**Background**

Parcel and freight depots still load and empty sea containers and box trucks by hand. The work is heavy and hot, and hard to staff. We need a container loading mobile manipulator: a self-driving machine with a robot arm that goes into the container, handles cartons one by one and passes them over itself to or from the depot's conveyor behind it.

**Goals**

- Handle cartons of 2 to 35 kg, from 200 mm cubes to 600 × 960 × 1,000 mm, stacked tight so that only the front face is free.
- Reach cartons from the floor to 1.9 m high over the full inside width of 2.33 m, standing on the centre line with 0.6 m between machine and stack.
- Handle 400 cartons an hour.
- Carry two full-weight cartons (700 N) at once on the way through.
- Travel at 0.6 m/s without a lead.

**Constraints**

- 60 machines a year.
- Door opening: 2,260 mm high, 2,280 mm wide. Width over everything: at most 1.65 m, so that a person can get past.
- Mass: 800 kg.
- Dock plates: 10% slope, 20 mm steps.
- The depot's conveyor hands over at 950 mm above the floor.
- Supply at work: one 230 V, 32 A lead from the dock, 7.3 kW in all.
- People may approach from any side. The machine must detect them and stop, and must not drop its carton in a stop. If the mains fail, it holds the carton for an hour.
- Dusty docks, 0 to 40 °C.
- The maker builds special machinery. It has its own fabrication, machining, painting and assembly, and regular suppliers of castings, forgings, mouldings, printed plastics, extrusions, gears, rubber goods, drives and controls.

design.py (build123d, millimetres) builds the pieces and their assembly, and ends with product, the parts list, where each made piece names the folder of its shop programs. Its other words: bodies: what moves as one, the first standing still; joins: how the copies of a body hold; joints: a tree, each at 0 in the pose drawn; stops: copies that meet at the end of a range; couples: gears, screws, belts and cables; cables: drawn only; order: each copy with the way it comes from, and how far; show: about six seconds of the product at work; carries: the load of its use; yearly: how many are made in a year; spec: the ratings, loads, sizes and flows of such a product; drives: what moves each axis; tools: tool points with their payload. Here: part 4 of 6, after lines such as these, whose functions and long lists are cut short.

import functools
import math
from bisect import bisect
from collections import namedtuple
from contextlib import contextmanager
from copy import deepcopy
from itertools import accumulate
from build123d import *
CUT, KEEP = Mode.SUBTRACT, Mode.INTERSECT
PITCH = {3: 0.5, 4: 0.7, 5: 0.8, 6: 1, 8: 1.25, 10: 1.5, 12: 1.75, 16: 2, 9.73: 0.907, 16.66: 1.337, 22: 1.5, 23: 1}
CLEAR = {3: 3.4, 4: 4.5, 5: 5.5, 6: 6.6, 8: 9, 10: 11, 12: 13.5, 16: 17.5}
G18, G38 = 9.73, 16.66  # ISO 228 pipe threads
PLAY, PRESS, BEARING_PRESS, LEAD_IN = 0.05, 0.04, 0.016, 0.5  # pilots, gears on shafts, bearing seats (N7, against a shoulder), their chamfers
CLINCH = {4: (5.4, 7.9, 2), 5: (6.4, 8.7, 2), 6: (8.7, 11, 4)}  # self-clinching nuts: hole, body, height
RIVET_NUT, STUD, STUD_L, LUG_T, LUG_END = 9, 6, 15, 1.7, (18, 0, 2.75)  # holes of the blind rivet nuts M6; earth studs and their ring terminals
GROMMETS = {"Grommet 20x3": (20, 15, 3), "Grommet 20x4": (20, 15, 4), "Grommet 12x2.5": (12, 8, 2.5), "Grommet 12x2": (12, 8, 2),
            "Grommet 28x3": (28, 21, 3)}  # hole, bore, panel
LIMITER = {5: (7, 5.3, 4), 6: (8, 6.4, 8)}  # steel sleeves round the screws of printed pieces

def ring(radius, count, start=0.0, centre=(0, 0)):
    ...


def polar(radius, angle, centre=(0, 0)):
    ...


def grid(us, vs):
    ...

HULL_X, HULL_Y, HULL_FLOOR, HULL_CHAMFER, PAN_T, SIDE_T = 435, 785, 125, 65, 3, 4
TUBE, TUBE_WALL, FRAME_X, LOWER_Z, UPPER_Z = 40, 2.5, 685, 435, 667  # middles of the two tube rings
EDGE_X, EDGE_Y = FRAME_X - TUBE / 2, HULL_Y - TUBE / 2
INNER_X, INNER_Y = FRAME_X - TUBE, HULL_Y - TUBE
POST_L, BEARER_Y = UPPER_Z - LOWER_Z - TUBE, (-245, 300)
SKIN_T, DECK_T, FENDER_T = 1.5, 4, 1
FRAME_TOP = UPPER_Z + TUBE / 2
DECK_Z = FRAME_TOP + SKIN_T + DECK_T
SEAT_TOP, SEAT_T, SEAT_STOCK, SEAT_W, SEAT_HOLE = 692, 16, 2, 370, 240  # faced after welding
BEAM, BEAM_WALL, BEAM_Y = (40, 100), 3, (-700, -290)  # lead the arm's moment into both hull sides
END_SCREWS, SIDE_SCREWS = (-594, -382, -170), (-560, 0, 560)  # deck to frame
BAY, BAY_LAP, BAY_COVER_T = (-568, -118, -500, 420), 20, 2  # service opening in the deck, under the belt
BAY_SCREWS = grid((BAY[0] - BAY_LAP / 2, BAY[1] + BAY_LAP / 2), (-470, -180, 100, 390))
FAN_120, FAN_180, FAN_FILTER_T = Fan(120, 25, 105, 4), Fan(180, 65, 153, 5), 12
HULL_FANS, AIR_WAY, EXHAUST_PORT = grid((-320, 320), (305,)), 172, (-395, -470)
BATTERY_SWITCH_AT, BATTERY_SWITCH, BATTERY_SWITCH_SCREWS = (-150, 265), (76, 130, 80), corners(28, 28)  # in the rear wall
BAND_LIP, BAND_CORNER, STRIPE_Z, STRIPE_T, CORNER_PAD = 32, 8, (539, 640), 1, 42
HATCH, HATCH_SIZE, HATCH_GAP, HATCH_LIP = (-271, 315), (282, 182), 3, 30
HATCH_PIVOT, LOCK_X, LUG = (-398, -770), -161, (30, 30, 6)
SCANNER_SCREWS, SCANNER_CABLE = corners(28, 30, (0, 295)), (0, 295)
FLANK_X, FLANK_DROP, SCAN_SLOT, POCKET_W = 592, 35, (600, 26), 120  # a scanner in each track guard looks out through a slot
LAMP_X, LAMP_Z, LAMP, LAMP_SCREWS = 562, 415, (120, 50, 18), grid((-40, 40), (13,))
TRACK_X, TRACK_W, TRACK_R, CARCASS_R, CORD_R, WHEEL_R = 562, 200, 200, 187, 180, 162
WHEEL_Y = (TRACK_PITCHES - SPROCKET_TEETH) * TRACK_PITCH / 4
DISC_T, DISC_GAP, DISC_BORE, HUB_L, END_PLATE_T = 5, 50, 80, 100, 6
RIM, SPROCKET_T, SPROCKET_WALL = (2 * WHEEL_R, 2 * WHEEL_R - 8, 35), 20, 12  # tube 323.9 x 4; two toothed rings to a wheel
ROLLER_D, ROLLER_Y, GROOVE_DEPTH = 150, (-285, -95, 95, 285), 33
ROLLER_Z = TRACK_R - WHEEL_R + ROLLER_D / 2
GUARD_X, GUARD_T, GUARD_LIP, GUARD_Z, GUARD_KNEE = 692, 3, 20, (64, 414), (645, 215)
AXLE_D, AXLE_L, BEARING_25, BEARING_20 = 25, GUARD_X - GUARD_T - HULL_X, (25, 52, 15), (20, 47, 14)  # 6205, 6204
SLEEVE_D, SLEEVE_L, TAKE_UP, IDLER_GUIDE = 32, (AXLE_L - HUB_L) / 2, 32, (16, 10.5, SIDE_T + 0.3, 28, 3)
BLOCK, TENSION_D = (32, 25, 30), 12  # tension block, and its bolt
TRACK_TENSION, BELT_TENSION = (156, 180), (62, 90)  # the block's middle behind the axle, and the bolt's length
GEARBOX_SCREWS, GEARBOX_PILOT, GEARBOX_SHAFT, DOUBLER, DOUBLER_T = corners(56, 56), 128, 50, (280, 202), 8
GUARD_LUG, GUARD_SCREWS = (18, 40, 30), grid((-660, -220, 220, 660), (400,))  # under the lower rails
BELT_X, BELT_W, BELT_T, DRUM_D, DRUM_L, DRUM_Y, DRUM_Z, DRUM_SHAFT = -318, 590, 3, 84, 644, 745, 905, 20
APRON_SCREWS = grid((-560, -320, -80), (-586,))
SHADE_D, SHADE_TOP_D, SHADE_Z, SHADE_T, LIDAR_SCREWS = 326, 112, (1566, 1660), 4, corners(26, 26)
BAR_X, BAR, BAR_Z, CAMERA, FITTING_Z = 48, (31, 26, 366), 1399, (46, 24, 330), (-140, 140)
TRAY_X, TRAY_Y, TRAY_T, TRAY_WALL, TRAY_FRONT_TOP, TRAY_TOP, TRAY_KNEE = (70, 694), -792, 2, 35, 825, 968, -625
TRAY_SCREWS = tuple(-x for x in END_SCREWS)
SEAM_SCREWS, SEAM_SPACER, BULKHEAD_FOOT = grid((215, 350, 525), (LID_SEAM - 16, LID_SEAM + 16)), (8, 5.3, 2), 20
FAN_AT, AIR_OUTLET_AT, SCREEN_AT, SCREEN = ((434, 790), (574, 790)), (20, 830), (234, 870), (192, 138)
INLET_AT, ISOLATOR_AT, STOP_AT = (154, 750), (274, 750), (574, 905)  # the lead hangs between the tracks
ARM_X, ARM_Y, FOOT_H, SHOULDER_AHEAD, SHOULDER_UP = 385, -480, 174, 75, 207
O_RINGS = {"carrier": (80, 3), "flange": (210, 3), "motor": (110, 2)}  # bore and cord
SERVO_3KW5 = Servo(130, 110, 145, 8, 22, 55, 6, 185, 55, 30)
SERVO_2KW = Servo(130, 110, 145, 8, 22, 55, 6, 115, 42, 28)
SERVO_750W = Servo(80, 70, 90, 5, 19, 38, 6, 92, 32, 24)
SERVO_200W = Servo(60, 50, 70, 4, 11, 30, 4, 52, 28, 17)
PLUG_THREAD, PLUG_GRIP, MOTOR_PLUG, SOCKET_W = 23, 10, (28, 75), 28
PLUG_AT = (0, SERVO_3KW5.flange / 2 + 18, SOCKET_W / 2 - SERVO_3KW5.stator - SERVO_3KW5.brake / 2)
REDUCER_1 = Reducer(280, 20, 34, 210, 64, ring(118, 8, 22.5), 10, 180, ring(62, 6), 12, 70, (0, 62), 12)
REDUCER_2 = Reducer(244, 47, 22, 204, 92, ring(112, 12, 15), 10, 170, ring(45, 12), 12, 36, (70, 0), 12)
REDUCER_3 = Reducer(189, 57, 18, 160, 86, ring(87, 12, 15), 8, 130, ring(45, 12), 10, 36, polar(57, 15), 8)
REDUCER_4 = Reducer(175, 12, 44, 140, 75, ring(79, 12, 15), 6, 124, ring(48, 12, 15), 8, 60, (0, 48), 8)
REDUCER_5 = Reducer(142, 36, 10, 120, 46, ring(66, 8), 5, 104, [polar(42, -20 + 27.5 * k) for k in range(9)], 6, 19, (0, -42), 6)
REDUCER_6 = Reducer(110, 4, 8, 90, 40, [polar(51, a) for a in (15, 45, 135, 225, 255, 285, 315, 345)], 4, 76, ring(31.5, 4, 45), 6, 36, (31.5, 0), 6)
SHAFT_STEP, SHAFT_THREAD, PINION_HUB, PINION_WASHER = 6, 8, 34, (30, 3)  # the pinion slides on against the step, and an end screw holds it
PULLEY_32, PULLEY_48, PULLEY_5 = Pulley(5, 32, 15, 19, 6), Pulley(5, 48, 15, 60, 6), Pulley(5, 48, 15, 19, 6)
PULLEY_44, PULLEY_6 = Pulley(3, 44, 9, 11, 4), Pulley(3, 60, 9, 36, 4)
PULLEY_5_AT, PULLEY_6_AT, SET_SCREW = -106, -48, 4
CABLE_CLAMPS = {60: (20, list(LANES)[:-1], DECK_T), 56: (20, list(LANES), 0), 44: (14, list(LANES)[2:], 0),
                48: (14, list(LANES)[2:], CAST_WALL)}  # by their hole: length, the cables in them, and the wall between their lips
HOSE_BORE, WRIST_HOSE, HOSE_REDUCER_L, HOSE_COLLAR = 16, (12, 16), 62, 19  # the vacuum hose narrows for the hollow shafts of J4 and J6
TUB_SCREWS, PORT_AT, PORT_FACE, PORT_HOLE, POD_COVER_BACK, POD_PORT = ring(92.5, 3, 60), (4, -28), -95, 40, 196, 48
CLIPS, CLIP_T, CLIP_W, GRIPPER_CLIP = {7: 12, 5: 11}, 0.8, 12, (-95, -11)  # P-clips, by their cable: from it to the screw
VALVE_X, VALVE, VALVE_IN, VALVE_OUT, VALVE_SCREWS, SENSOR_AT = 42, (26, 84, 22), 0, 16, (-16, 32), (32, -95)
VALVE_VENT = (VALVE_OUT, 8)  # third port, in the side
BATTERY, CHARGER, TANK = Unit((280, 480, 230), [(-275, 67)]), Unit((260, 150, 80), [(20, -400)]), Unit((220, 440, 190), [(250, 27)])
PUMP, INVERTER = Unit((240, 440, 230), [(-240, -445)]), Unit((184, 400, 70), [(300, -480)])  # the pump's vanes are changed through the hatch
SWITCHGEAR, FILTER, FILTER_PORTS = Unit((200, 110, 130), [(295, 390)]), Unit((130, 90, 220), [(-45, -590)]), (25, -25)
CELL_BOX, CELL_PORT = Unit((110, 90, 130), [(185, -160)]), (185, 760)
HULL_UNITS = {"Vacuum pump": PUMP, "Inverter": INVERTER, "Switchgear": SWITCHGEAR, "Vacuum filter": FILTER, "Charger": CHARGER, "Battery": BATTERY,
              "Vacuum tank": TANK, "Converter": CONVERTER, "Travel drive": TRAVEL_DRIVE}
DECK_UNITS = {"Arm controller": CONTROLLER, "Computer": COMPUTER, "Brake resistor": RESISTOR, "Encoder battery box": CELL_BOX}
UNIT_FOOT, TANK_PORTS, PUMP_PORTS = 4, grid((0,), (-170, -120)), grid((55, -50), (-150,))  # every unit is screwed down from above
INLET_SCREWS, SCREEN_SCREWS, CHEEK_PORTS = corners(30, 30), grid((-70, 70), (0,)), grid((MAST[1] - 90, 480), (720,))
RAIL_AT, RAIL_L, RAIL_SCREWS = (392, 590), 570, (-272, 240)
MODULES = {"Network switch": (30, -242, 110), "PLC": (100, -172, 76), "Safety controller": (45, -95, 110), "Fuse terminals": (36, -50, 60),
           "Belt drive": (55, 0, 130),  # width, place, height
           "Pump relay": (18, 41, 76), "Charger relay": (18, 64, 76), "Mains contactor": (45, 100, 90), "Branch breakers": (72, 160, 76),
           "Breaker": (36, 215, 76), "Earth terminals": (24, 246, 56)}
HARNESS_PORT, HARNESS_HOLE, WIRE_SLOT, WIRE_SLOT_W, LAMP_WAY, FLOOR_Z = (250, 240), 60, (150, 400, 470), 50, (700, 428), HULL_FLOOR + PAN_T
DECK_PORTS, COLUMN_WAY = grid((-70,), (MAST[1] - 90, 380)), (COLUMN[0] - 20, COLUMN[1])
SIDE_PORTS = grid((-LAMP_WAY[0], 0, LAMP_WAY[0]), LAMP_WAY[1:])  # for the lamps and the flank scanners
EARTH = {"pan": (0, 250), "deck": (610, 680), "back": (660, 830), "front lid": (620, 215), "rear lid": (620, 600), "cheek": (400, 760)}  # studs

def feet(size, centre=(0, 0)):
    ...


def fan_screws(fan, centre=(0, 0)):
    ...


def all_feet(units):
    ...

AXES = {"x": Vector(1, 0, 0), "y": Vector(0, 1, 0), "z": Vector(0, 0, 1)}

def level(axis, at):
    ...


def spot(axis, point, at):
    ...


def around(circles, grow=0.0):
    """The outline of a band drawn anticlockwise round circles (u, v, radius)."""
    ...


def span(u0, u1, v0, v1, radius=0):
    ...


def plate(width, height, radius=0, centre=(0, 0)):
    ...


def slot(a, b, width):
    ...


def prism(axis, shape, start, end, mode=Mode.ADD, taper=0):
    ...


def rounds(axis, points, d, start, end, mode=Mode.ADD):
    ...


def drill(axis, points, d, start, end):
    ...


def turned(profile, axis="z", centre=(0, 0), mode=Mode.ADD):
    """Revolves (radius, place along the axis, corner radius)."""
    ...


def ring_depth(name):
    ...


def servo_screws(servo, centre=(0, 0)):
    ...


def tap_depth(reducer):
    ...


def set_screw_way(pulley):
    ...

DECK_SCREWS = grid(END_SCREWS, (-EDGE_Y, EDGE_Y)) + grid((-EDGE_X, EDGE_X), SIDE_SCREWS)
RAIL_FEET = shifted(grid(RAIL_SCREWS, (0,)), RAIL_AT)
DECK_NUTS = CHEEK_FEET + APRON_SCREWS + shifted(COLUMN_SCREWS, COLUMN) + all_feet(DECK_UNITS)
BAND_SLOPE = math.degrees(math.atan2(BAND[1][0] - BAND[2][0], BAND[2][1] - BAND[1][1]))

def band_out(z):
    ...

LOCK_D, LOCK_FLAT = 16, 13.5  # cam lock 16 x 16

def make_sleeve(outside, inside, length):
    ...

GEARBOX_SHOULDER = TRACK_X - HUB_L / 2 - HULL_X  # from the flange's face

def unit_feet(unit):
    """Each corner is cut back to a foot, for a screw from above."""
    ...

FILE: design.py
def make_cell_box():
    width, length, high = CELL_BOX.size
    with BuildPart() as case:
        prism("z", plate(width, length, 6), 0, high)
        chamfer(case.faces().sort_by(Axis.Z)[-1].edges(), 2)
        unit_feet(CELL_BOX)
    return case.part


def make_vacuum_tank():
    width, length, high = TANK.size
    radius = 85
    with BuildPart() as tank:
        turned([(0, -length / 2), (radius, -length / 2, 35), (radius, length / 2, 35), (0, length / 2)], "y", (0, radius + 8))
        for y in (15 - length / 2, length / 2 - 15):
            prism("z", plate(width, 30, 6, (0, y)), 0, UNIT_FOOT)
            prism("z", plate(100, 30, 0, (0, y)), 0, 45)
        rounds("z", TANK_PORTS, HOSE_BORE, 2 * radius, high)
        drill("z", feet(TANK.size), CLEAR[6], 0, UNIT_FOOT)
    return tank.part


def make_vacuum_pump():
    width, length, high = PUMP.size
    with BuildPart() as pump:
        prism("z", plate(width, length, 10), 0, 16)
        prism("y", span(10 - width / 2, width / 2 - 10, 16, high - 30, 24), -length / 2 + 10, -30)
        turned([(0, -30), (60, -30), (60, -10), (80, -10), (80, length / 2 - 60), (84, length / 2 - 60), (84, length / 2 - 10, 16),
                (0, length / 2 - 10)], "y", (0, 104))
        prism("z", plate(80, 80, 5, (0, 60)), 170, high - 20)
        rounds("z", PUMP_PORTS[1:], 70, high - 30, high - 18)  # silencer
        rounds("z", PUMP_PORTS, HOSE_BORE, high - 30, high)
        unit_feet(PUMP)
    return pump.part


def make_vacuum_filter():
    """Head on a foot bracket; the clear bowl unscrews downward, behind the hatch."""
    width, length, high = FILTER.size
    with BuildPart() as unit:
        prism("z", plate(width, length, 6), 0, 14)
        prism("z", span(-35, 35, length / 2 - 6, length / 2), 0, high - 20)
        prism("z", plate(length - 14, length, 14), high - 46, high - 16)
        turned([(0, 60), (34, 60, 12), (36, high - 46), (0, high - 46)])
        rounds("z", grid(FILTER_PORTS, (0,)), HOSE_BORE, high - 16, high)
        unit_feet(FILTER)
    return unit.part


def make_mounting_rail():  # IEC 60715 top-hat rail, 35 x 7.5
    with BuildPart() as rail:
        prism("x", [(-17.5, 7.5), (-17.5, 6.5), (-13.5, 6.5), (-13.5, 0), (13.5, 0), (13.5, 6.5), (17.5, 6.5), (17.5, 7.5), (12.5, 7.5), (12.5, 1),
                    (-12.5, 1), (-12.5, 7.5)], -RAIL_L / 2, RAIL_L / 2)
        drill("z", grid(RAIL_SCREWS, (0,)), CLEAR[5], 0, 1)
    return rail.part


def make_rail_module(name):
    width, _, high = MODULES[name]
    with BuildPart() as module:
        prism("x", [(-45, 4), (45, 4), (45, 52), (24, 52), (24, high), (-24, high), (-24, 52), (-45, 52)], -width / 2, width / 2)
        side = [(17.5, 3), (17.5, 4), (16.9, 6), (16.9, 6.5), (17.5, 6.5), (17.5, 24), (16, 24), (16, 7.5)]
        prism("x", side + [(-u, v) for u, v in side[::-1]], -width / 2, width / 2, CUT)
        for way in (1, -1):  # frees the two catches
            prism("x", span(way * 19, way * 20.5, 3, 24), -width / 2, width / 2, CUT)
    return module.part


def panel_front(profile):
    """What shows of a unit for a 22 mm hole, with its threaded neck."""
    turned([(0, -12), (11, -12), (11, 0), *profile, (0, profile[-1][1])])


def panel_block(size):
    """Its contacts, which screw onto the neck behind the panel."""
    prism("z", plate(*size[:2], 3), -TRAY_T - size[2], -TRAY_T)
    drill("z", [(0, 0)], 22, -14, 0)


def make_stop_button():
    with BuildPart() as button:
        panel_front([(15, 0), (15, 12), (9, 12), (9, 20), (20, 20), (20, 31, 6), (8, 34)])
    return button.part


def make_stop_contacts():
    with BuildPart() as contacts:
        panel_block((30, 40, 44))
    return contacts.part


def make_isolator_knob():
    with BuildPart() as knob:
        panel_front([(32, 0), (32, 8), (18, 10)])
        prism("z", plate(10, 52, 4), 8, 32)
    return knob.part


def make_isolator():
    with BuildPart() as switch:
        panel_block((48, 48, 56))
    return switch.part


def make_battery_isolator():
    with BuildPart() as switch:
        prism("z", plate(*BATTERY_SWITCH[:2], 3), -PAN_T - BATTERY_SWITCH[2], -PAN_T)
        drill("z", BATTERY_SWITCH_SCREWS, 5, -PAN_T, -PAN_T - 12)
        prism("z", plate(8.2, 8.2), -PAN_T, -PAN_T - 16, CUT)
    return switch.part


def make_battery_isolator_handle():
    with BuildPart() as handle:
        prism("z", plate(72, 72, 6), 0, 8)
        turned([(0, 8), (24, 8), (22, 18, 2), (0, 18)])
        prism("z", plate(14, 66, 5), 18, 38)
        drill("x", [(22, 28)], 9, -7, 7)  # for a padlock
        prism("z", plate(8, 8), -PAN_T - 15, 0)
        drill("z", BATTERY_SWITCH_SCREWS, CLEAR[5], 0, 8)
    return handle.part


def make_mains_inlet():  # IEC 60309, 2P + E
    with BuildPart() as inlet:
        prism("z", plate(75, 75, 6), 0, 6)
        turned([(0, -34), (24, -34), (24, 0), (31, 0), (31, 52), (28.5, 52), (28.5, 8), (0, 8)])
        rounds("z", ring(12.5, 3, 270), 6, 8, 46)
        drill("z", INLET_SCREWS, CLEAR[4], 0, 6)
    return inlet.part


def make_touch_panel():
    with BuildPart() as screen:
        prism("z", plate(SCREEN[0] + 12, SCREEN[1] + 12, 5), 0, 6)
        prism("z", plate(154, 88), 5, 6, CUT)
        prism("z", plate(SCREEN[0] - 0.4, SCREEN[1] - 0.4, 2), -34, 0)
        drill("z", SCREEN_SCREWS, 4, -34, -24)
    return screen.part


def make_touch_panel_clamp():
    with BuildPart() as clamp:
        prism("z", plate(SCREEN[0] + 12, 40), -37, -TRAY_T)
        prism("z", plate(SCREEN[0], 42), -34, 0, CUT)
        drill("z", SCREEN_SCREWS, CLEAR[4], -37, -34)
    return clamp.part


def make_fan(size):
    width, thick = size.size, size.thick
    hub, tip = round(0.18 * width), width / 2 - 5
    with BuildPart() as fan:
        prism("z", plate(width, width, 7), 0, thick)
        drill("z", [(0, 0)], width - 5, 0, thick)
        rounds("z", [(0, 0)], 2 * hub, 0, thick - 2)
        for strut in ((width - 2, 5), (5, width - 2)):
            prism("z", plate(*strut), 0, 3)
        for k in range(7):
            prism("z", [polar(r, 360 * k / 7 + a) for r, a in ((hub - 2, 0), (tip, 8), (tip, 40), (hub - 2, 30))], 0.4 * thick, 0.4 * thick + 2)
        drill("z", fan_screws(size), size.screw, 0, thick)
    return fan.part


def make_fan_filter():
    """A frame with a slotted guard; the mat behind it isn't drawn."""
    with BuildPart() as guard:
        prism("z", plate(FAN_180.size + 4, FAN_180.size + 4, 9), 0, FAN_FILTER_T)
        chamfer(guard.faces().sort_by(Axis.Z)[-1].edges(), 2)
        drill("z", [(0, 0)], AIR_WAY, 0, FAN_FILTER_T - 2)
        for up in range(-77, 78, 11):
            half = math.sqrt((AIR_WAY / 2 - 4) ** 2 - up ** 2) - 4
            prism("z", slot((-half, up), (half, up), 8), 0, FAN_FILTER_T, CUT)
        drill("z", fan_screws(FAN_180), CLEAR[5], 0, FAN_FILTER_T)
    return guard.part


# Standard parts
CAP_HEAD = {3: (5.5, 2.5), 4: (7, 3), 5: (8.5, 4), 6: (10, 5), 8: (13, 6), 10: (16, 8), 12: (18, 10), 16: (24, 14)}  # head, key
BUTTON_HEAD = {4: (7.6, 2.2, 2.5), 5: (9.5, 2.75, 3), 6: (10.5, 3.3, 4), 8: (14, 4.4, 5), 10: (17.5, 5.5, 6)}  # head, its height, key
HEXAGON = {4: (7, 3.2), 12: (18, 6)}  # across flats, and the height of the nut


def shank(d, length):
    return [(0, -length), (d / 2 - 0.1 * d, -length), (d / 2, 0.1 * d - length), (d / 2, 0)]


def make_cap_screw(d, length):
    head, key = CAP_HEAD[d]
    with BuildPart() as screw:
        turned(shank(d, length) + [(head / 2, 0), (head / 2, 0.9 * d), (head / 2 - 0.1 * d, d), (0, d)])
        prism("z", ring(key / math.sqrt(3), 6), 0.45 * d, d, CUT)
    return screw.part


def make_button_screw(d, length):
    head, high, key = BUTTON_HEAD[d]
    with BuildPart() as screw:
        turned(shank(d, length) + [(head / 2, 0), (head / 2, 0.15 * high), (0.4 * head, 0.68 * high), (0.24 * head, high), (0, high)])
        prism("z", ring(key / math.sqrt(3), 6), 0.35 * high, high, CUT)
    return screw.part


def make_hexagon_bolt(d, length):
    with BuildPart() as bolt:
        turned(shank(d, length) + [(0, 0)])
        prism("z", ring(HEXAGON[d][0] / math.sqrt(3), 6), 0, 0.625 * d)
    return bolt.part


def make_set_screw(d, length):
    with BuildPart() as screw:
        turned(shank(d, length) + [(0, 0)])
        prism("z", ring(d / 2 / math.sqrt(3), 6), -0.6 * d, 0, CUT)
    return screw.part


def make_clinch_nut(d):
    hole, body, high = CLINCH[d]
    with BuildPart() as nut:
        turned([(d / 2, -0.9), (hole / 2, -0.9), (hole / 2, 0), (body / 2, 0), (body / 2, high), (d / 2, high)])
    return nut.part


def make_rivet_nut():  # the collar that it folds to behind the wall isn't drawn
    with BuildPart() as nut:
        turned([(3.6, 0.6), (4.95, 0.6), (4.95, 0), (RIVET_NUT / 2, 0), (RIVET_NUT / 2, -13.9), (3, -13.9), (3, -7.4), (3.6, -7.4)])
    return nut.part


def make_nut(d):
    flats, high = HEXAGON[d]
    with BuildPart() as nut:
        prism("z", ring(flats / math.sqrt(3), 6), 0, high)
        drill("z", [(0, 0)], d, 0, high)
    return nut.part


def make_earth_stud():
    with BuildPart() as stud:
        turned([(0, 0), (STUD / 2, 0), (STUD / 2, STUD_L - 0.6), (STUD / 2 - 0.6, STUD_L), (0, STUD_L)])
    return stud.part


def make_earth_lug():
    end, _, axis = LUG_END
    with BuildPart() as terminal:
        prism("z", around([(0, 0, 5), (end - 7, 0, axis)]), 0, LUG_T)
        rounds("x", [(0, axis + 0.05)], 2 * axis, end - 8, end)
        drill("z", [(0, 0)], STUD + 0.4, 0, LUG_T)
    return terminal.part


def make_earth_nut():  # ISO 7040 M6
    with BuildPart() as nut:
        prism("z", ring(10 / math.sqrt(3), 6), 0, 5.2)
        turned([(0, 5.2), (4.7, 5.2), (4, 7), (0, 7)])
        drill("z", [(0, 0)], STUD, 0, 7)
    return nut.part


def make_grommet(hole, bore, panel):
    """A flange in front, a barb behind."""
    lip = hole / 2 + min(hole / 6, 2.5)
    with BuildPart() as grommet:
        turned([(bore / 2, 2, 1), (lip, 2, 1), (lip, 0), (hole / 2, 0), (hole / 2, -panel), (hole / 2 + 0.7, -panel), (hole / 2 - 0.5, -panel - 3),
                (bore / 2, -panel - 3, 0.5)])
    return grommet.part


def make_dowel(d, length):
    with BuildPart() as dowel:
        turned([(0, 0), (d / 2 - 0.3, 0), (d / 2, 1), (d / 2, length - 1), (d / 2 - 0.3, length), (0, length)])
    return dowel.part


def make_inner_ring(bearing):
    bore, outside, width = bearing
    return make_sleeve(bore + 0.32 * (outside - bore), bore, width)


def make_outer_ring(bearing):
    bore, outside, width = bearing
    return make_sleeve(outside, bore + 0.32 * (outside - bore) + 2 * PLAY, width)


# The pieces
BLUE, DARK, GREY, ANODISED, BLACK = "#1f9ce8 paint", "#3b3d40 paint", "#6c6e70 paint", "#707275 anodised aluminium", "#1c1d1f paint"
STEEL, SHEET, ALLOY, CAST_ALLOY, IRON = "mild steel S235", "steel DC01", "aluminium 6061-T6", "aluminium A356", "ductile iron"
SHEET_ALLOY = "aluminium 5052-H32"
pieces = {}


def made(material, finish, *names):
    for name in names:
        pieces[name] = {"folder": name.lower().replace(" ", "_"), "material": material, "finish": finish}


def bought(name, what, grams, finish="#26282b paint", material="steel", **more):
    pieces[name] = {"bought": what, "material": material, "finish": finish, "grams": grams, **more}


def threads(axis, points, d, start, end, male=False):
    return [{"male": male, "d": d, "pitch": PITCH[d], "from": list(spot(axis, p, start)), "to": list(spot(axis, p, end))} for p in points]


made(STEEL, DARK, "Hull pan", "Hull side", "Fascia tube", "Lower rail", "Upper end tube", "Upper rail", "Deck bearer", "Frame post", "Fender",
     "Arm seat", "Hatch", "Hatch lug", "Hatch stop",
     "Scanner hood", "Left track guard", "Right track guard", "Wheel disc", "Sprocket", "Sprocket hub", "Idler hub", "Tension block", "Column foot",
     "Seat beam", "Gearbox doubler", "Guard lug", "Wheel rim", "Seat gusset", "Cord anchor", "Scanner pocket")
made(STEEL, GREY, "Conveyor brace", "Mast", "Mast flange")
made(STEEL, "zinc steel", "Hub end plate", "Nose spacer", "Nose roller", "Pinion washer")
made(STEEL, "blackened steel", "Axle sleeve")
made(STEEL, BLUE, "Left cheek", "Right cheek", "Switch flag", "Fence spacer", "Stop bracket", "Stop lug")
made(SHEET, BLUE, "End bumper", "Side bumper", "Bumper corner", "Slider bed", "Side fence", "Fence cap", "Apron", "Left tray wall", "Right tray wall",
     "Tray liner", "Tray front", "Tray panel", "Cabinet back", "Bed rib", "Cheek rail")
made(SHEET, GREY, "End stripe", "Side stripe")
made(SHEET, DARK, "Bulkhead", "Roof bar")
made("steel C45", "zinc steel", "Axle", "Nose shaft", "Idler guide")
made("alloy steel 42CrMo4", "bright steel", "Turret gear", "Turret pinion")
made(IRON, DARK, "Foot")
made(IRON, BLUE, "Turret")
# The foundry heat treats lower arm, elbow housing, forearm and wrist housing to T6 before they are milled: 8 hours at 540 C, a quench in hot water,
#   and 4 hours at 155 C
made(CAST_ALLOY, BLUE, "Lower arm", "Elbow housing", "Forearm", "Shoulder cover")
made(CAST_ALLOY, DARK, "Wrist housing", "Roll motor cover", "Mast hood")
made(ALLOY, "aluminium", "Tool adapter", "Road roller", "Nose hub", "Wrist motor plate", "Gripper carrier", "J1 cable tube", "J4 cable tube",
     "J6 cable tube")
made(ALLOY, DARK, "Wrist plate", "Elbow motor plate", "Mast clamp", "Conduit bracket")
made(ALLOY, ANODISED, "Gripper block", "Block lid", "End cap")
made(SHEET_ALLOY, BLUE, "Front lid", "Rear lid")
made(SHEET_ALLOY, GREY, "Deck")
made(SHEET_ALLOY, "aluminium", "Bay cover")
made("aluminium 6063-T6", ANODISED, "Valve housing", "Middle valve housing")
made("aluminium 6063-T6", DARK, "Column")
made("PA12", DARK, "Elbow cover", "Wrist cover", "Column cap", "Corner pad")
made("PA12", BLUE, "Conduit saddle")
made("foam", "black rubber", "Block gasket", "Carrier gasket", "Column seal", "Roof seal", "Bulkhead seal")  # closed-cell EPDM
made("FR4", "green", "Valve board")

SERVOS = {"3.5 kW": (SERVO_3KW5, "16.7 N m at 2000 rpm, 4000 at most", 14500, "25 N m"),
          "2 kW": (SERVO_2KW, "9.55 N m at 2000 rpm, 4000 at most", 9000, "12 N m"),
          "750 W": (SERVO_750W, "2.39 N m at 3000 rpm, 6000 at most", 3200, "its rated torque"),
          "200 W": (SERVO_200W, "0.64 N m at 3000 rpm, 6000 at most", 1200, "its rated torque")}
for power, (servo, rating, grams, holds) in SERVOS.items():
    for part, share, finish in (("stator", 0.6, BLACK), ("rotor", 0.22, "bright steel"), ("brake", 0.14, DARK), ("encoder", 0.04, "#a3261e plastic")):
        bought(f"Servo {power} {part}", f"AC servo motor {power}, 230 V, {rating}, flange {servo.flange}, with 24 V spring brake for {holds}, and absolute encoder",
               round(grams * share), finish)
pieces["Servo 3.5 kW brake"]["threads"] = threads("z", [PLUG_AT[:2]], PLUG_THREAD, PLUG_AT[2], PLUG_AT[2] + PLUG_GRIP, True)
bought("Motor plug", "hybrid servo plug M23, keyed, 30 A, for a 14.5 mm cable", 130, "nickel", "zinc", threads=threads("z", [(0, 0)], PLUG_THREAD, 0, PLUG_GRIP + 1))
pieces["Servo 2 kW rotor"]["threads"] = threads("z", [(0, 0)], SHAFT_THREAD, SERVO_2KW.reach, SERVO_2KW.reach - 20)
REDUCERS = {"J1": (REDUCER_1, "hollow cycloidal reducer, 36.75 to 1, 1470 N m, bore 56", (9500, 9500, 900)),
            "J2": (REDUCER_2, "cycloidal reducer, size 160, 171 to 1, 1600 N m at 15 rpm, 2225 at 5 rpm, 4000 peak, 8000 in an emergency stop", (8500, 12500, 500)),
            "J3": (REDUCER_3, "cycloidal reducer, size 100, 141 to 1, 1000 N m at 15 rpm, 2500 peak", (4500, 6000, 500)),
            "J4": (REDUCER_4, "hollow cycloidal reducer, size 170, 100 to 1, 420 N m, 825 peak, 2000 tilting, 46 through", (4900, 5000, 1150)),
            "J5": (REDUCER_5, "high-torque strain wave reducer, size 32, 100 to 1, 281 N m average, 433 peak", (1100, 2200, 150)),
            "J6": (REDUCER_6, "hollow strain wave reducer, size 25, 80 to 1, 63 N m, 137 peak, 258 tilting, bore 29", (700, 1150, 200))}
for joint, (reducer, what, grams) in REDUCERS.items():
    what += ", sealed and greased, with its output bearing"
    bought(f"{joint} reducer case", what, grams[0], "#333436 paint")
    bought(f"{joint} reducer carrier", what, grams[1], "bright steel", threads=threads("z", reducer.taps, reducer.tap, 0, tap_depth(reducer)))
    bought(f"{joint} reducer input", what, grams[2], "bright steel")
for name, pulley, grams in (("Pulley 32", PULLEY_32, 110), ("Pulley 48", PULLEY_48, 120), ("Wrist pulley 48", PULLEY_5, 230),
                            ("Pulley 44", PULLEY_44, 50), ("Hollow pulley 60", PULLEY_6, 55)):
    bought(name, f"timing pulley HTD {pulley.pitch}M, {pulley.teeth} teeth, {pulley.belt} mm belt, bore {pulley.bore}, keyway", grams, "aluminium",
           "aluminium",
           threads=threads("y", [(0, 0)], SET_SCREW, *set_screw_way(pulley)))
pieces["Set screw M4x4"] = {"bought": "ISO4026 M4x4", "finish": "blackened steel"}
for name, what, grams in (("J4 belt", "435-5M-15", 24), ("J5 belt", "780-5M-15", 42), ("J6 belt", "339-3M-9", 9)):
    bought(name, f"timing belt HTD {what}, endless", grams, "black rubber", "rubber", flexible=True)
bought("Track", "rubber track belt 200 wide, 27 pitches of 125.7, steel cords, inner drive lugs of radius 47 about the cords", 26500, "#3a3c40 rubber", "rubber")
bought("Conveyor belt", "conveyor belt 590 x 3, PVC on polyester, endless", 6500, "#1d1e1f rubber", "rubber")
TRAVEL = "48 V 1.5 kW servo gearmotor, planetary 60 to 1, 250 N m, with parking brake and encoder"
bought("Travel gearmotor", TRAVEL, 17000, threads=threads("z", GEARBOX_SCREWS, 10, 0, 20))
bought("Travel output", TRAVEL, 4500, "bright steel", threads=threads("z", [(0, 0)], 12, GEARBOX_SHOULDER + HUB_L - 1, GEARBOX_SHOULDER + HUB_L - 29))
DRUM = "crowned drum motor 84 x 644, 230 V 300 W, 18 N m, 0.5 m/s"
bought("Drum motor stator", DRUM, 6500, "bright steel")
bought("Drum motor shell", DRUM, 5000, "bright steel")
for size, part in grid(("6205", "6204"), ("inner", "outer")):
    pieces[f"Bearing {size} {part} ring"] = {"bought": f"BEARING {size}"}
bought("Suction cup", "bellows suction cup 40 mm, 2.5 folds, nitrile, G1/8 male stem with sealing ring and self-closing valve, 42 N", 20,
       "#26292e rubber", "rubber NBR", threads=threads("z", [(0, 0)], G18, 0, 7.5, True))
bought("Zone valve", "3/2 vacuum solenoid valve 24 V 4 W, normally open, sub-base, 11 mm ports, G1/8 vent port, with its seals", 130, BLACK, "aluminium",
       threads=threads("x", [VALVE_VENT], G18, VALVE[0] / 2, VALVE[0] / 2 - 6.5))
bought("Valve silencer", "sintered bronze vent filter G1/8", 6, "bronze", "bronze", threads=threads("z", [(0, 0)], G18, 0, -5, True))
bought("Pressure sensor", "vacuum sensor 24 V, -1 to 0 bar, M5 with sealing ring", 25, "nickel", threads=threads("z", [(0, 0)], 5, 0, -4.5, True))
bought("Hose nipple", "swivel push-on hose fitting G3/8 with sealing ring, for 12 mm bore", 24, "nickel", "brass",
       threads=threads("z", [(0, 0)], G38, 0, -8, True))
bought("Hose reducer", "push-on reducing hose connector, 16 to 12 mm bore", 25, "nickel", "brass")
bought("Board spacer", "nylon spacer sleeve 6 x 3.2 x 5", 0.2, "white plastic", "PA6")
bought("Stop buffer", "rubber buffer 30 x 16, M8 stud", 28, "black rubber", "rubber", threads=threads("z", [(0, 0)], 8, 0, -14, True))
bought("Port plug", f"rubber blanking plug for a {PORT_HOLE} mm hole", 42, "black rubber", "rubber EPDM")
bought("Shaft seal", "rotary shaft seal 50 x 72 x 8, type A, nbr", 37, "black rubber", "rubber NBR")
for bore, cord in O_RINGS.values():
    pieces[f"O-ring {bore}x{cord}"] = {"bought": f"ORING {bore}x{cord}", "finish": "black rubber", "material": "rubber NBR"}
bought("Grease nipple", "grease nipple DIN 71412 A M6", 2.6, "zinc steel", threads=threads("z", [(0, 0)], 6, 0, -5.5, True))
bought("Drain plug", "screw plug DIN 908 G1/8 with sealing ring", 7.1, "zinc steel", threads=threads("z", [(0, 0)], G18, 0, -8, True))
for d in CLIPS:
    bought(f"Cable clip {d}", f"P-clip {d} mm, rubber-lined, M5", 5.5, "zinc steel")
bought("Hatch pivot", "shoulder screw 6 x 4, M5", 4, "blackened steel", threads=threads("z", [(0, 0)], 5, -4, -9.5, True))
CAM_LOCK = "cam lock 16 x 16, cranked cam 44"
bought("Lock barrel", CAM_LOCK, 12, "chrome", "zinc", threads=[{**threads("z", [(0, 0)], LOCK_D, 0, -16, True)[0], "pitch": 1}])
bought("Lock nut", CAM_LOCK, 2, "zinc steel", threads=[{**threads("z", [(0, 0)], LOCK_D, -PAN_T, -PAN_T - 2.5)[0], "pitch": 1}])
bought("Lock plug", CAM_LOCK, 11, "chrome", "zinc")
bought("Lock cam", CAM_LOCK, 12, "zinc steel")
bought("Scanner", "safety laser scanner 24 V 7 W, 270 degrees", 1100, "#3e4043 plastic", "PC",
       threads=threads("y", SCANNER_SCREWS, 5, -PAN_T, -PAN_T - 12))
bought("Lamp housing", "multicolour LED signal lamp 24 V 4 W", 110, "#74777a plastic", "PC", threads=threads("y", LAMP_SCREWS, 5, 0, -12))
bought("Lamp lens", "multicolour LED signal lamp 24 V 4 W", 25, "#e6e0fa plastic", "PC")
bought("Mast lidar", "3D lidar 24 V 10 W, 360 degrees", 800, "#46484b paint", "aluminium", threads=threads("z", LIDAR_SCREWS, 5, 0, 12))
bought("Belt camera", "Ethernet camera 24 V 3 W, M6 stud", 60, BLACK, "aluminium", threads=threads("z", [(0, 0)], 6, 0, 9, True))
bought("Light bar", "LED light bar 24 V 12 W", 320, "#f4f3ea plastic", "PC", threads=threads("y", grid((0,), FITTING_Z), 4, 0, -10))
bought("Depth camera", "structured-light 3D camera 24 V 30 W", 900, BLACK, "aluminium", threads=threads("y", grid((0,), FITTING_Z), 4, 0, -10))
for name, what, grams, finish in (
        ("Battery", "LiFePO4 battery 48 V 80 Ah, 150 A, 250 A for 10 s, with management board and thermistors", 36000, "#27508c plastic"),
        ("Charger", "battery charger 230 V to 48 V 20 A", 3500, "aluminium"),
        ("Vacuum pump", "rotary vane vacuum pump 230 V 900 W, 25 m3/h, with non-return valve, silencer, thermal cut-out, rubber feet and "
         "push-on tails 16 mm on inlet and exhaust", 26000, "#b4b7b9 paint"),
        ("Inverter", "sine inverter 48 V to 230 V 1700 W, 3400 W for 1 s, with mains bypass that changes over in 10 ms, residual-current "
         "trip, remote input and alarm contact", 4600, "aluminium"),
        ("Vacuum filter", "vacuum filter 5 um, 40 m3/h, with clear bowl, foot bracket and push-on tails 16 mm", 900, "#c9cbc8 plastic"),
        ("Travel drive", "servo drive 48 V 40 A, 100 A peak, with safe torque off and brake output", 1100, BLACK),
        ("Converter", "DC converter 48 V to 24 V 20 A", 1200, "aluminium"),
        ("Vacuum tank", "vacuum tank 8 l, aluminium, with feet and push-on tails 16 mm", 2200, "aluminium"),
        ("Switchgear", "battery switchgear 48 V: electronic breakers 25 A for charger and converter and 50 A for the inverter, then two contactors "
         "150 A and electronic breakers 80 A for the drives; switching off resets them", 2600, "#c9cbc8 plastic"),
        ("Arm controller", "six-axis servo controller 230 V 6 kW, 12 kW for 2 s, axes of 40, 50, 40, 15, 15 and 6 A peak, with brake "
         "outputs, safe stop 1, safe torque off, safe speed, safe axis limits, and an input limit of 26 A that a contact lowers to 21 A", 21000, "#c9cbc8 paint"),
        ("Encoder battery box", "sealed battery box for absolute encoders, with four alkaline D cells, 6 V", 1000, DARK),
        ("Computer", "fanless vision computer 24 V 90 W", 2600, BLACK),
        ("Brake resistor", "braking resistor 25 ohm 400 W in a finger-safe cage, with thermal switch", 1500, DARK)):
    bought(name, what, grams, finish)
bought("Mounting rail", "top-hat rail 35 x 7.5 x 570", 185, "zinc steel")
for name, what, grams in (("Breaker", "residual-current breaker with overcurrent trip 230 V 32 A, 30 mA", 240),
                          ("Mains contactor", "safety contactor 230 V 32 A, 24 V coil", 420),
                          ("Safety controller", "two-channel safety controller 24 V 4 W, 20 inputs, with delayed outputs", 260),
                          ("PLC", "programmable controller 24 V 10 W, 24 inputs and outputs", 450),
                          ("Network switch", "Ethernet switch 24 V, 8 ports, with power over Ethernet", 380),
                          ("Belt drive", "frequency inverter 230 V 400 W", 700),
                          ("Branch breakers", "four circuit breakers 230 V: 32 A for the drives, 10 A for the pump, 6 A each for charger and belt drive", 480),
                          ("Pump relay", "installation contactor 230 V 16 A, 24 V coil", 130),
                          ("Charger relay", "installation contactor 230 V 16 A, 24 V coil, with mirror contact", 140),
                          ("Fuse terminals", "six fuse terminals 24 V, 2 to 10 A, with their returns", 110),
                          ("Earth terminals", "four earth terminals 6 mm2", 90)):
    bought(name, what, grams, "#e3c21b plastic" if "afety" in name else "#c9cbc8 plastic", "PC-ABS V0")
for front, block, what, grams in (("Stop button", "Stop contacts", "emergency stop button 22 mm, two contacts 24 V 3 A", (28, 40)),
                                  ("Isolator knob", "Isolator", "rotary isolator switch 230 V 32 A, 22 mm", (40, 120))):
    bought(front, what, grams[0], "#c8201c plastic", "PA6", threads=threads("z", [(0, 0)], 22, -1, -12, True))
    bought(block, what, grams[1], "#3b3d40 plastic", "PA6", threads=threads("z", [(0, 0)], 22, -TRAY_T, -14))
BATTERY_ISOLATOR = "two-pole DC circuit breaker and isolator switch 48 V 160 A, with a rotary handle for a padlock"
bought("Battery isolator", BATTERY_ISOLATOR, 900, "#3b3d40 plastic", "PA6", threads=threads("z", BATTERY_SWITCH_SCREWS, 5, -PAN_T, -PAN_T - 12))
bought("Battery isolator handle", BATTERY_ISOLATOR, 110, "#c8201c plastic", "PA6")
bought("Mains inlet", "IEC 60309 panel inlet 230 V 32 A, 2P + E", 190, "#2456b8 plastic", "PA6")
bought("Touch panel", "7 inch touch panel 24 V 8 W", 600, BLACK, "PC-ABS", threads=threads("z", SCREEN_SCREWS, 4, -34, -24))
bought("Touch panel clamp", "7 inch touch panel 24 V 8 W", 50, BLACK, "PC-ABS")
bought("Fan", "fan 120 x 25, 24 V 4 W, with filter", 170, "black plastic", "PBT", threads=threads("z", fan_screws(FAN_120), 4, 0, FAN_120.thick))
bought("Hull fan", "fan 180 x 65, 24 V 30 W, 450 m3/h free and 275 through its filter", 750, "black plastic", "PBT",
       threads=threads("z", fan_screws(FAN_180), 5, 0, FAN_180.thick))
bought("Fan filter", "finger guard with washable filter mat, for a 180 mm fan", 120, "black plastic", "ABS")
bought("Conduit clamp", "split rubber clamp for corrugated conduit size 36, for a 52 mm hole", 20, "black rubber", "rubber EPDM")
bought("Seam spacer", "steel spacer ring {} x {} x {}".format(*SEAM_SPACER), 0.4, "zinc steel")
for hole in CABLE_CLAMPS:
    bought(f"Cable clamp {hole}", f"split rubber cable clamp for a {hole} mm hole", hole, "black rubber", "rubber EPDM")
for d, size in LIMITER.items():
    bought(f"Screw sleeve M{d}", "steel compression sleeve {} x {} x {}".format(*size), {5: 0.5, 6: 1.1}[d], "zinc steel")
for d in CLINCH:
    pieces[f"Clinch nut M{d}"] = {"bought": f"CLINCH M{d}"}
pieces.update({"Jam nut": {"bought": f"ISO4035 M{TENSION_D}", "finish": "zinc steel"}, "Nut M4": {"bought": "ISO4032 M4", "finish": "zinc steel"},
               "Earth stud": {"bought": f"STUD M{STUD}x{STUD_L}"},
               "Earth nut": {"bought": f"ISO7040 M{STUD}", "finish": "zinc steel"}})
bought("Earth lug", "bare ring terminal 6 mm2, M6", 2.1, "tin", "copper")
bought("Rivet nut", "blind rivet nut M6, reduced head, sheet 0.5-3, steel", 3.4, "zinc steel", threads=threads("z", [(0, 0)], 6, -7.4, -13.9))
for name, (hole, bore, panel) in GROMMETS.items():
    bought(name, f"push-in rubber grommet for a {hole} mm hole, {hole} x {bore}, {panel} mm panel", hole / 10, "black rubber", "rubber",
           flexible=True)
bought("Edge trim", "rubber edge trim, U section for a 4 mm panel", 16, "black rubber", "rubber", flexible=True)

# Places, bodies, joins and the order of assembly
places, bodies, joins, stack, earth_lugs = {}, {"chassis": []}, [], [[]], {}
HERE = Location()
UP, DOWN, LEFT, RIGHT, FRONT, BACK = (0, 0, 1), (0, 0, -1), (-1, 0, 0), (1, 0, 0), (0, -1, 0), (0, 1, 0)


def on(frame, axis, point, at, way=1, turn=0):
    """A place in a frame, its z along an axis."""
    return frame * Plane(spot(axis, point, at), level(axis, 0).x_dir, AXES[axis] * way).location * Rot(0, 0, turn)


def world(frame, point=(0, 0, 0)):
    return [round(v, 3) for v in (frame * Pos(*point)).position]


def along(frame, way=UP):
    return [round(v, 6) for v in (frame * Pos(*way)).position - frame.position]


def copy(name, at=HERE, body="chassis"):
    places.setdefault(name, []).append(at)
    bodies.setdefault(body, []).append(f"{name}-{len(places[name])}")
    return bodies[body][-1]


def step(names, way=None, travel=0, then=(), **more):
    """Puts copies in from `way`; `then` are further moves, outward, where the place is shut in."""
    if then:
        more["path"] = [[v * travel for v in way], *map(list, then)]
    elif way:
        more.update({"from": list(way), "travel": travel})
    stack[-1].append({"put": names, **more})
    return names


def fit(name, at=HERE, way=None, travel=0, body="chassis", **more):
    return step([copy(name, at, body)], way, travel, **more)[0]


def join(how, first, *others):
    joins.extend([first, other, how] for other in others)


@contextmanager
def aside(name, way=None, travel=0, then=()):
    stack.append([])
    yield
    steps = stack.pop()
    stack[-1].append({"group": name, "steps": steps})
    step(["@" + name], way, travel, then)


def screws(kind, d, length, frame, axis, points, at, way, body="chassis", travel=0, then=()):
    """Screws whose heads bear at `at` and point toward `way`. Cap screws are of class 12.9; those of arm, gripper and running gear go in with threadlocker."""
    name = f"{kind} M{d}x{length}"
    pieces[name] = {"bought": {"Cap screw": "ISO4762", "Button screw": "ISO7380", "Hexagon bolt": "ISO4017"}[kind] + f" M{d}x{length}",
                    "finish": "zinc steel" if kind == "Hexagon bolt" else "blackened steel"}
    return step([copy(name, on(frame, axis, p, at, way), body) for p in points], along(frame, AXES[axis] * way), travel or length + 1, then)


cap, button, bolt = (functools.partial(screws, kind) for kind in ("Cap screw", "Button screw", "Hexagon bolt"))


def dowel(d, length, at, body="chassis"):
    pieces[f"Dowel {d}x{length}"] = {"bought": f"ISO2338 {d}x{length}"}
    return fit(f"Dowel {d}x{length}", at, along(at), length + 1, body)


def clinch(sheet, d, frame, axis, points, at, way):
    """Self-clinching nuts on the face of a sheet that looks toward `way`."""
    join("press", sheet, *step([copy(f"Clinch nut M{d}", on(frame, axis, p, at, way)) for p in points], along(frame, AXES[axis] * way), 5))


def earth(name, sheet, axis, far_face, thick, way, turn, then=()):
    """A stud pressed into a sheet, and on it the ring terminal of an earth wire."""
    at = on(HERE, axis, EARTH[name], far_face, way, turn)
    join("press", sheet, fit("Earth stud", at, along(at, DOWN), STUD_L + 1))
    earth_lugs[name] = at * Pos(0, 0, thick)
    fit("Earth lug", earth_lugs[name], along(at), 60, then=then)
    fit("Earth nut", earth_lugs[name] * Pos(0, 0, LUG_T), along(at), 60, then=then)


def grommets(name, sheet, axis, points, face, way, frame=HERE):
    join("snap", sheet, *step([copy(name, on(frame, axis, p, face, way)) for p in points], along(frame, AXES[axis] * way), 8))


def tensioner(frame, points, axle, radius, back, length):
    """Bolts that push an axle forward, each locked by a nut against its block."""
    step([copy("Jam nut", on(frame, "y", p, axle + back + BLOCK[1] / 2)) for p in points], BACK, 10)
    bolt(TENSION_D, length, frame, "y", points, axle + radius + length, 1)


def sleeved(d, length, frame, axis, points, seat, way, body="chassis"):
    """The screws of a printed piece, each in its sleeve."""
    step([copy(f"Screw sleeve M{d}", on(frame, axis, p, seat, way), body) for p in points], along(frame, AXES[axis] * way), 10)
    cap(d, length, frame, axis, points, seat + way * LIMITER[d][2], way, body)


def bearing(kind, at, inner_body, outer_body, hub, travel):
    """The turning outer ring is pressed in; the standing inner ring slides on, and a sleeve holds it against the shoulder."""
    _, outer = step([copy(f"Bearing {kind} inner ring", at, inner_body), copy(f"Bearing {kind} outer ring", at, outer_body)], along(at), travel)
    join("press", outer, hub)


def set_pulley(name, size, at, travel, body, way=None):
    """A keyed pulley, and the set screw that keeps it in its place on the shaft."""
    wheel = fit(name, at, way or along(at), travel, body)
    fit("Set screw M4x4", on(at, "y", (0, 0), size.bore / 2 + SET_SCREW), along(at, BACK), 22, body)
    return wheel


def servo(power, at, body, rotor_body, travel, turn=0):
    parts = [copy(f"Servo {power} stator", at, body), copy(f"Servo {power} rotor", at * Rot(0, 0, turn), rotor_body),
             copy(f"Servo {power} brake", at, body), copy(f"Servo {power} encoder", at, body)]
    return step(parts, along(at, DOWN) if travel else None, travel)[:2]


def servo_bolts(power, at, length, body):
    size = SERVOS[power][0]
    cap(size.screw, length, at, "z", servo_screws(size), -1.5 * size.screw, -1, body)


def reducer(joint, case_at, case_body, carrier_at, carrier_body, input_at, input_body, way, travel):
    return step([copy(f"{joint} reducer case", case_at, case_body), copy(f"{joint} reducer carrier", carrier_at, carrier_body),
                 copy(f"{joint} reducer input", input_at, input_body)], way, travel)


def clock(carrier, size, at, body):
    """The dowel in a reducer's carrier."""
    join("press", carrier, dowel(size.pin, 2 * size.pin + 4, on(at, "z", size.dowel, size.pin + 2, -1), body))


def o_ring(name, face, body):
    """In its groove, in a face that looks along the frame's z."""
    fit("O-ring {}x{}".format(*O_RINGS[name]), face * Pos(0, 0, -ring_depth(name) / 2), along(face), 6, body)

def screw_down(name, unit, floor, travel, then=()):
    for at in unit.at:
        fit(name, Pos(*at, floor), UP, travel, then=then)
        button(6, 12, HERE, "z", feet(unit.size, at), floor + UNIT_FOOT, 1, travel=unit.size[2] + 20, then=then)


def panel_unit(front, block, at):
    fit(front, at, along(at), 60)
    fit(block, at, along(at, DOWN), 60)


SIDES = {"left": -1, "right": 1}
UPRIGHT, LENGTHWISE, OUT_OF_HULL = Rot(0, 90, 0), Rot(0, 0, 90), (0, 0, 700)

# 1. The hull, MIG-welded in a jig
pan_1 = fit("Hull pan")
hull_sides = {way: fit("Hull side", Pos(way * (HULL_X - SIDE_T / 2) - SIDE_T / 2, 0, 0), (way, 0, 0), 50) for way in (-1, 1)}
join("weld", pan_1, *hull_sides.values())
for way, side in hull_sides.items():
    join("weld", fit("Gearbox doubler", Pos(way * (HULL_X - SIDE_T - DOUBLER_T / 2) - DOUBLER_T / 2, 0, 0), (-way, 0, 0), 40), side, pan_1)
for z in (HATCH[1] - HATCH_SIZE[1] / 2 - 0.5 - LUG[2], HATCH[1] + HATCH_SIZE[1] / 2 + 0.5):
    join("weld", fit("Hatch lug", Pos(*HATCH_PIVOT, z), BACK, 40), hull_sides[-1])
join("weld", pan_1, fit("Hatch stop", Pos(HATCH[0] + HATCH_SIZE[0] / 2 + HATCH_GAP, PAN_T - HULL_Y, HATCH[1] - 55), BACK, 40))
fascias = {way: fit("Fascia tube", Pos(0, way * EDGE_Y, LOWER_Z) * Rot(0, 0, 90 + 90 * way), UP, 300) for way in (-1, 1)}
for fascia in fascias.values():
    join("weld", fascia, pan_1, *hull_sides.values())
join("weld", fascias[1], fit("Cord anchor", Pos(INLET_AT[0], HULL_Y, LOWER_Z), BACK, 20))
for way in (-1, 1):
    join("weld", hull_sides[way], fit("Tension block", on(HERE, "y", (way * (HULL_X + BLOCK[0] / 2), TRACK_R), TRACK_TENSION[0] - WHEEL_Y),
                                      (way, 0, 0), 40))
    rail = fit("Lower rail", Pos(way * EDGE_X, 0, LOWER_Z) * LENGTHWISE, (way, 0, 0), 60)
    join("weld", rail, *fascias.values())
    join("weld", rail, *step([copy("Guard lug", Rot(0, 0, 90 - 90 * way) * Pos(GUARD_X - GUARD_T - GUARD_LUG[0] / 2, *p)) for p in GUARD_SCREWS],
                             DOWN, 40))
    join("weld", fit("Fender", Rot(0, 0, 90 - 90 * way) * Pos(HULL_X, 0, LOWER_Z + TUBE / 2), UP, 300), rail, hull_sides[way])
upper_ends = {}
for end in (-1, 1):
    posts = [fit("Frame post", Pos(way * EDGE_X, end * EDGE_Y, (LOWER_Z + UPPER_Z) / 2) * UPRIGHT, UP, 60) for way in (-1, 1)]
    upper_ends[end] = fit("Upper end tube", Pos(0, end * EDGE_Y, UPPER_Z), UP, 60)
    join("weld", fascias[end], *posts)
    join("weld", upper_ends[end], *posts)
upper_rails = [fit("Upper rail", Pos(way * EDGE_X, 0, UPPER_Z) * LENGTHWISE, UP, 60) for way in (-1, 1)]
bearers = [fit("Deck bearer", Pos(0, y, UPPER_Z + SKIN_T), UP, 60) for y in BEARER_Y]
for rail in upper_rails:
    join("weld", rail, *upper_ends.values(), *bearers)
for bearer in bearers:
    join("weld", bearer, *hull_sides.values())
beams = [fit("Seat beam", Pos(0, y, SEAT_TOP - SEAT_T - BEAM[1] / 2), UP, 115) for y in BEAM_Y]
for beam in beams:
    join("weld", beam, *hull_sides.values())
gussets = step([copy("Seat gusset", Pos(HULL_X, y, SEAT_TOP - SEAT_T)) for y in BEAM_Y], UP, 130)
join("weld", hull_sides[1], *gussets)
FOOT = Pos(ARM_X, ARM_Y, SEAT_TOP)
seat = fit("Arm seat", FOOT, UP, 40)
join("weld", seat, upper_ends[-1], bearers[0], hull_sides[1], *beams, *gussets)

# 2. Once it is coated: rivet nuts, grommets, scanners, lamps, fans, the battery's isolator and the hatch
for way, end_tube, side_tube in zip((-1, 1), upper_ends.values(), upper_rails):
    for tube, points in ((end_tube, grid(END_SCREWS + TRAY_SCREWS, (way * EDGE_Y,))), (side_tube, grid((way * EDGE_X,), SIDE_SCREWS))):
        join("crimp", tube, *step([copy("Rivet nut", Pos(*p, FRAME_TOP)) for p in points], UP, 16))
    grommets("Grommet 20x4", hull_sides[way], "x", SIDE_PORTS, way * (HULL_X - SIDE_T), -way)
    grommets("Grommet 12x2.5", fascias[way], "y", grid((-LAMP_X, LAMP_X), LAMP_WAY[1:]), way * INNER_Y, -way)
earth("pan", pan_1, "z", HULL_FLOOR, PAN_T, 1, 90)
clinch(pan_1, 6, HERE, "z", all_feet(HULL_UNITS), HULL_FLOOR, -1)
for turn in (0, 180):
    face = Rot(0, 0, turn) * Pos(0, -HULL_Y, 0)
    fit("Scanner hood", face, along(face, FRONT), 30)
    fit("Scanner", face, along(face, FRONT), 100)
    cap(5, 16, face, "y", SCANNER_SCREWS, PAN_T, 1, travel=140, then=[OUT_OF_HULL])
    for x in (-LAMP_X, LAMP_X):
        lamp = face * Pos(x, 0, LAMP_Z)
        step([copy("Lamp housing", lamp), copy("Lamp lens", lamp)], along(face, FRONT), 30)
        cap(5, 12, lamp, "y", LAMP_SCREWS, TUBE_WALL, 1, travel=TUBE + 12)
for at in HULL_FANS:
    fit("Hull fan", on(HERE, "y", at, HULL_Y - PAN_T, -1), FRONT, 60, then=[OUT_OF_HULL])
    fit("Fan filter", on(HERE, "y", at, HULL_Y), BACK, 20)
    button(5, 25, HERE, "y", fan_screws(FAN_180, at), HULL_Y + FAN_FILTER_T, 1)
MAIN_SWITCH = on(HERE, "y", BATTERY_SWITCH_AT, HULL_Y)
fit("Battery isolator", MAIN_SWITCH, FRONT, 60, then=[OUT_OF_HULL])
fit("Battery isolator handle", MAIN_SWITCH, BACK, 30)
button(5, 20, MAIN_SWITCH, "z", BATTERY_SWITCH_SCREWS, 8, 1)
grommets("Grommet 28x3", pan_1, "z", [EXHAUST_PORT], FLOOR_Z, 1)
LOCK = on(HERE, "y", (LOCK_X, HATCH[1]), -HULL_Y, -1)
fit("Hatch", HERE, FRONT, 60, "hatch")
for way in (1, -1):
    pivot = on(HERE, "z", HATCH_PIVOT, HATCH[1] - way * (HATCH_SIZE[1] / 2 - PAN_T - 0.5), way)
    fit("Hatch pivot", pivot, along(pivot), 15, then=[(0, 140, 0), OUT_OF_HULL])
step([copy("Lock barrel", LOCK, "hatch"), copy("Lock plug", LOCK, "lock")], FRONT, 40)
fit("Lock nut", LOCK, BACK, 150, "hatch", then=[OUT_OF_HULL])
fit("Lock cam", LOCK, BACK, 150, "lock", then=[OUT_OF_HULL])

# 3. Running gear; the hull is jacked up under its keels
wheel_joints, track_couples, track_drives = [], [], []
for side, way in SIDES.items():
    out = (way, 0, 0)
    gearbox = on(HERE, "x", (WHEEL_Y, TRACK_R), way * HULL_X, way, 90 - 90 * way)
    motor = step([copy("Travel gearmotor", gearbox), copy("Travel output", gearbox, f"{side} sprocket")], out, 420)
    cap(10, 30, gearbox, "z", GEARBOX_SCREWS, -SIDE_T - DOUBLER_T, -1, travel=HULL_X - 2 * SIDE_T - DOUBLER_T, then=[OUT_OF_HULL])
    wheels = {"sprocket": (WHEEL_Y, TRACK_R), "idler": (-WHEEL_Y, TRACK_R), **{f"roller {k + 1}": (y, ROLLER_Z) for k, y in enumerate(ROLLER_Y)}}
    rims = {}
    for wheel, centre in wheels.items():
        body, middle = f"{side} {wheel}", on(HERE, "x", centre, way * TRACK_X, way, 90 - 90 * way)
        wheel_joints.append({"name": body, "type": "hinge", "on": "chassis", "moves": body, "at": world(middle), "axis": [1, 0, 0]})
        with aside(body, out, 300):
            hub = fit({"sprocket": "Sprocket hub", "idler": "Idler hub"}.get(wheel, "Road roller"), middle, body=body)
            for turn in (0, 180) if wheel in ("sprocket", "idler") else ():
                face = middle * Rot(0, turn, 0) * Pos(0, 0, DISC_GAP / 2)
                with aside(f"{body} half {turn // 180 + 1}", along(face), 60):
                    disc = fit("Wheel disc", face, body=body)
                    rims[wheel] = fit("Wheel rim", face, along(face), 20, body)
                    join("weld", disc, hub, rims[wheel])
                    if wheel == "sprocket":
                        rims[wheel] = fit("Sprocket", face * Pos(0, 0, -SPROCKET_T), along(face, DOWN), 20, body)
                        join("weld", disc, rims[wheel])
            if wheel != "sprocket":
                fit("Axle", middle, out, 200)
                for end in (0, 180):
                    bearing("6205", middle * Rot(end, 0, 0) * Pos(0, 0, HUB_L / 2 - BEARING_25[2]), "chassis", body, hub, 110)
                    fit("Axle sleeve", middle * Rot(end, 0, 0) * Pos(0, 0, HUB_L / 2), along(middle * Rot(end, 0, 0)), 90)
        if wheel == "sprocket":
            fit("Hub end plate", middle * Pos(0, 0, HUB_L / 2), out, 20, body)
            cap(12, 30, middle, "z", [(0, 0)], HUB_L / 2 + END_PLATE_T, 1, body)
        elif wheel == "idler":
            guide = on(HERE, "x", centre, way * (HULL_X - IDLER_GUIDE[2]), way)
            fit("Idler guide", guide, (-way, 0, 0), 300, then=[OUT_OF_HULL])
            cap(10, 25, guide, "z", [(0, 0)], -IDLER_GUIDE[4], -1, travel=300, then=[OUT_OF_HULL])
        else:
            cap(10, 25, HERE, "x", [centre], way * (HULL_X - SIDE_T), -way)
    track = fit("Track", Pos(way * TRACK_X, 0, TRACK_R), in_place="wound")  # endless: laid on slack, with the idler drawn back
    tensioner(HERE, [(way * (HULL_X + BLOCK[0] / 2), TRACK_R)], -WHEEL_Y, SLEEVE_D / 2, *TRACK_TENSION)
    with aside(f"{side} guard", out, 130):
        guard = fit(f"{side.title()} track guard")
        block = (way * (GUARD_X - GUARD_T - BLOCK[0] / 2), TRACK_R)
        join("weld", guard, fit("Tension block", on(HERE, "y", block, TRACK_TENSION[0] - WHEEL_Y), (-way, 0, 0), 40))
        flank = Pos(way * FLANK_X, 0, -FLANK_DROP) * Rot(0, 0, 90 * way)
        join("weld", guard, fit("Scanner pocket", flank, (-way, 0, 0), 40))
        fit("Scanner", flank, out, 110)
        cap(5, 12, flank, "y", SCANNER_SCREWS, 0, 1)
        tensioner(HERE, [block], -WHEEL_Y, SLEEVE_D / 2, *TRACK_TENSION)
    button(10, 20, HERE, "x", list(wheels.values())[1:] + GUARD_SCREWS, way * GUARD_X, way)
    track_couples.append({"follows": f"{side} idler", "drive": f"{side} sprocket", "between": [rims["idler"], rims["sprocket"]], "belt": track})
    track_drives.append({"joint": f"{side} sprocket", "by": motor, "rated": 250, "peak": 700, "speed": 240, "brake": True})

# 4. Battery, pump and drives in the hull; bumper band; deck
for name, unit in HULL_UNITS.items():
    if unit in (PUMP, INVERTER, BATTERY):  # lowered between the deck bearers, and slid under them
        screw_down(name, unit, FLOOR_Z, 6, [(0, sum(BEARER_Y) / 2 - unit.at[0][1], 0), OUT_OF_HULL])
    else:
        screw_down(name, unit, FLOOR_Z, 600)
BAND_SIDES = [("End", Pos(0, HULL_Y, 0)), ("Side", Rot(0, 0, 90) * Pos(0, FRAME_X, 0)), ("End", Rot(0, 0, 180) * Pos(0, HULL_Y, 0)),
              ("Side", Rot(0, 0, 270) * Pos(0, FRAME_X, 0))]
BAND_CORNERS = [Pos(x * FRAME_X, y * HULL_Y, 0) * Rot(0, 0, 90 * k) for k, (x, y) in enumerate(((1, 1), (-1, 1), (-1, -1), (1, -1)))]
with aside("bumper band", UP, 260):
    panels = [fit(f"{kind} bumper", at, along(at, BACK), 60) for kind, at in BAND_SIDES]
    for k, at in enumerate(BAND_CORNERS):
        join("weld", fit("Bumper corner", at * Rot(0, 0, -45), along(at * Rot(0, 0, -45), BACK), 30), panels[k], panels[k - 1])
    for k, (kind, at) in enumerate(BAND_SIDES):  # stripes and pads are bonded with thin acrylic tape
        middle = sum(STRIPE_Z) / 2
        join("glue", panels[k], fit(f"{kind} stripe", at * Pos(0, band_out(middle), middle) * Rot(BAND_SLOPE, 0, 0), along(at, BACK), 20))
        join("glue", fit("Corner pad", BAND_CORNERS[k], along(BAND_CORNERS[k] * Rot(0, 0, -45), BACK), 50), panels[k], panels[k - 1])
with aside("deck", UP, 60):
    deck = fit("Deck", Pos(0, 0, DECK_Z))
    clinch(deck, 6, HERE, "z", DECK_NUTS, DECK_Z - DECK_T, -1)
    clinch(deck, 5, HERE, "z", RAIL_FEET + BAY_SCREWS, DECK_Z - DECK_T, -1)
    earth("deck", deck, "z", DECK_Z - DECK_T, DECK_T, 1, 180)
    grommets("Grommet 20x4", deck, "z", DECK_PORTS + [COLUMN_WAY], DECK_Z, 1)
    fit("Edge trim", Pos(0, 0, DECK_Z), UP, 8)
    for name, unit in DECK_UNITS.items():
        screw_down(name, unit, DECK_Z, 30)
    RAIL = Pos(*RAIL_AT, DECK_Z)
    rail = fit("Mounting rail", RAIL, UP, 30)
    button(5, 8, HERE, "z", RAIL_FEET, DECK_Z + 1, 1)
    for name, (_, x, _) in MODULES.items():
        join("snap", fit(name, RAIL * Pos(x, 0, 0), UP, 20), rail)
button(6, 20, HERE, "z", DECK_SCREWS, DECK_Z, 1)
fit("Bay cover", Pos(0, 0, DECK_Z), UP, 20)
button(5, 8, HERE, "z", BAY_SCREWS, DECK_Z + BAY_COVER_T, 1)

# 5. Conveyor and mast
fit("Apron", HERE, UP, 30)
button(6, 10, HERE, "z", APRON_SCREWS, DECK_Z + TRAY_T, 1)
CONVEYOR = Pos(BELT_X, 0, 0)
NOSE, TAIL = (on(CONVEYOR, "x", (y, DRUM_Z), 0) for y in (-DRUM_Y, DRUM_Y))
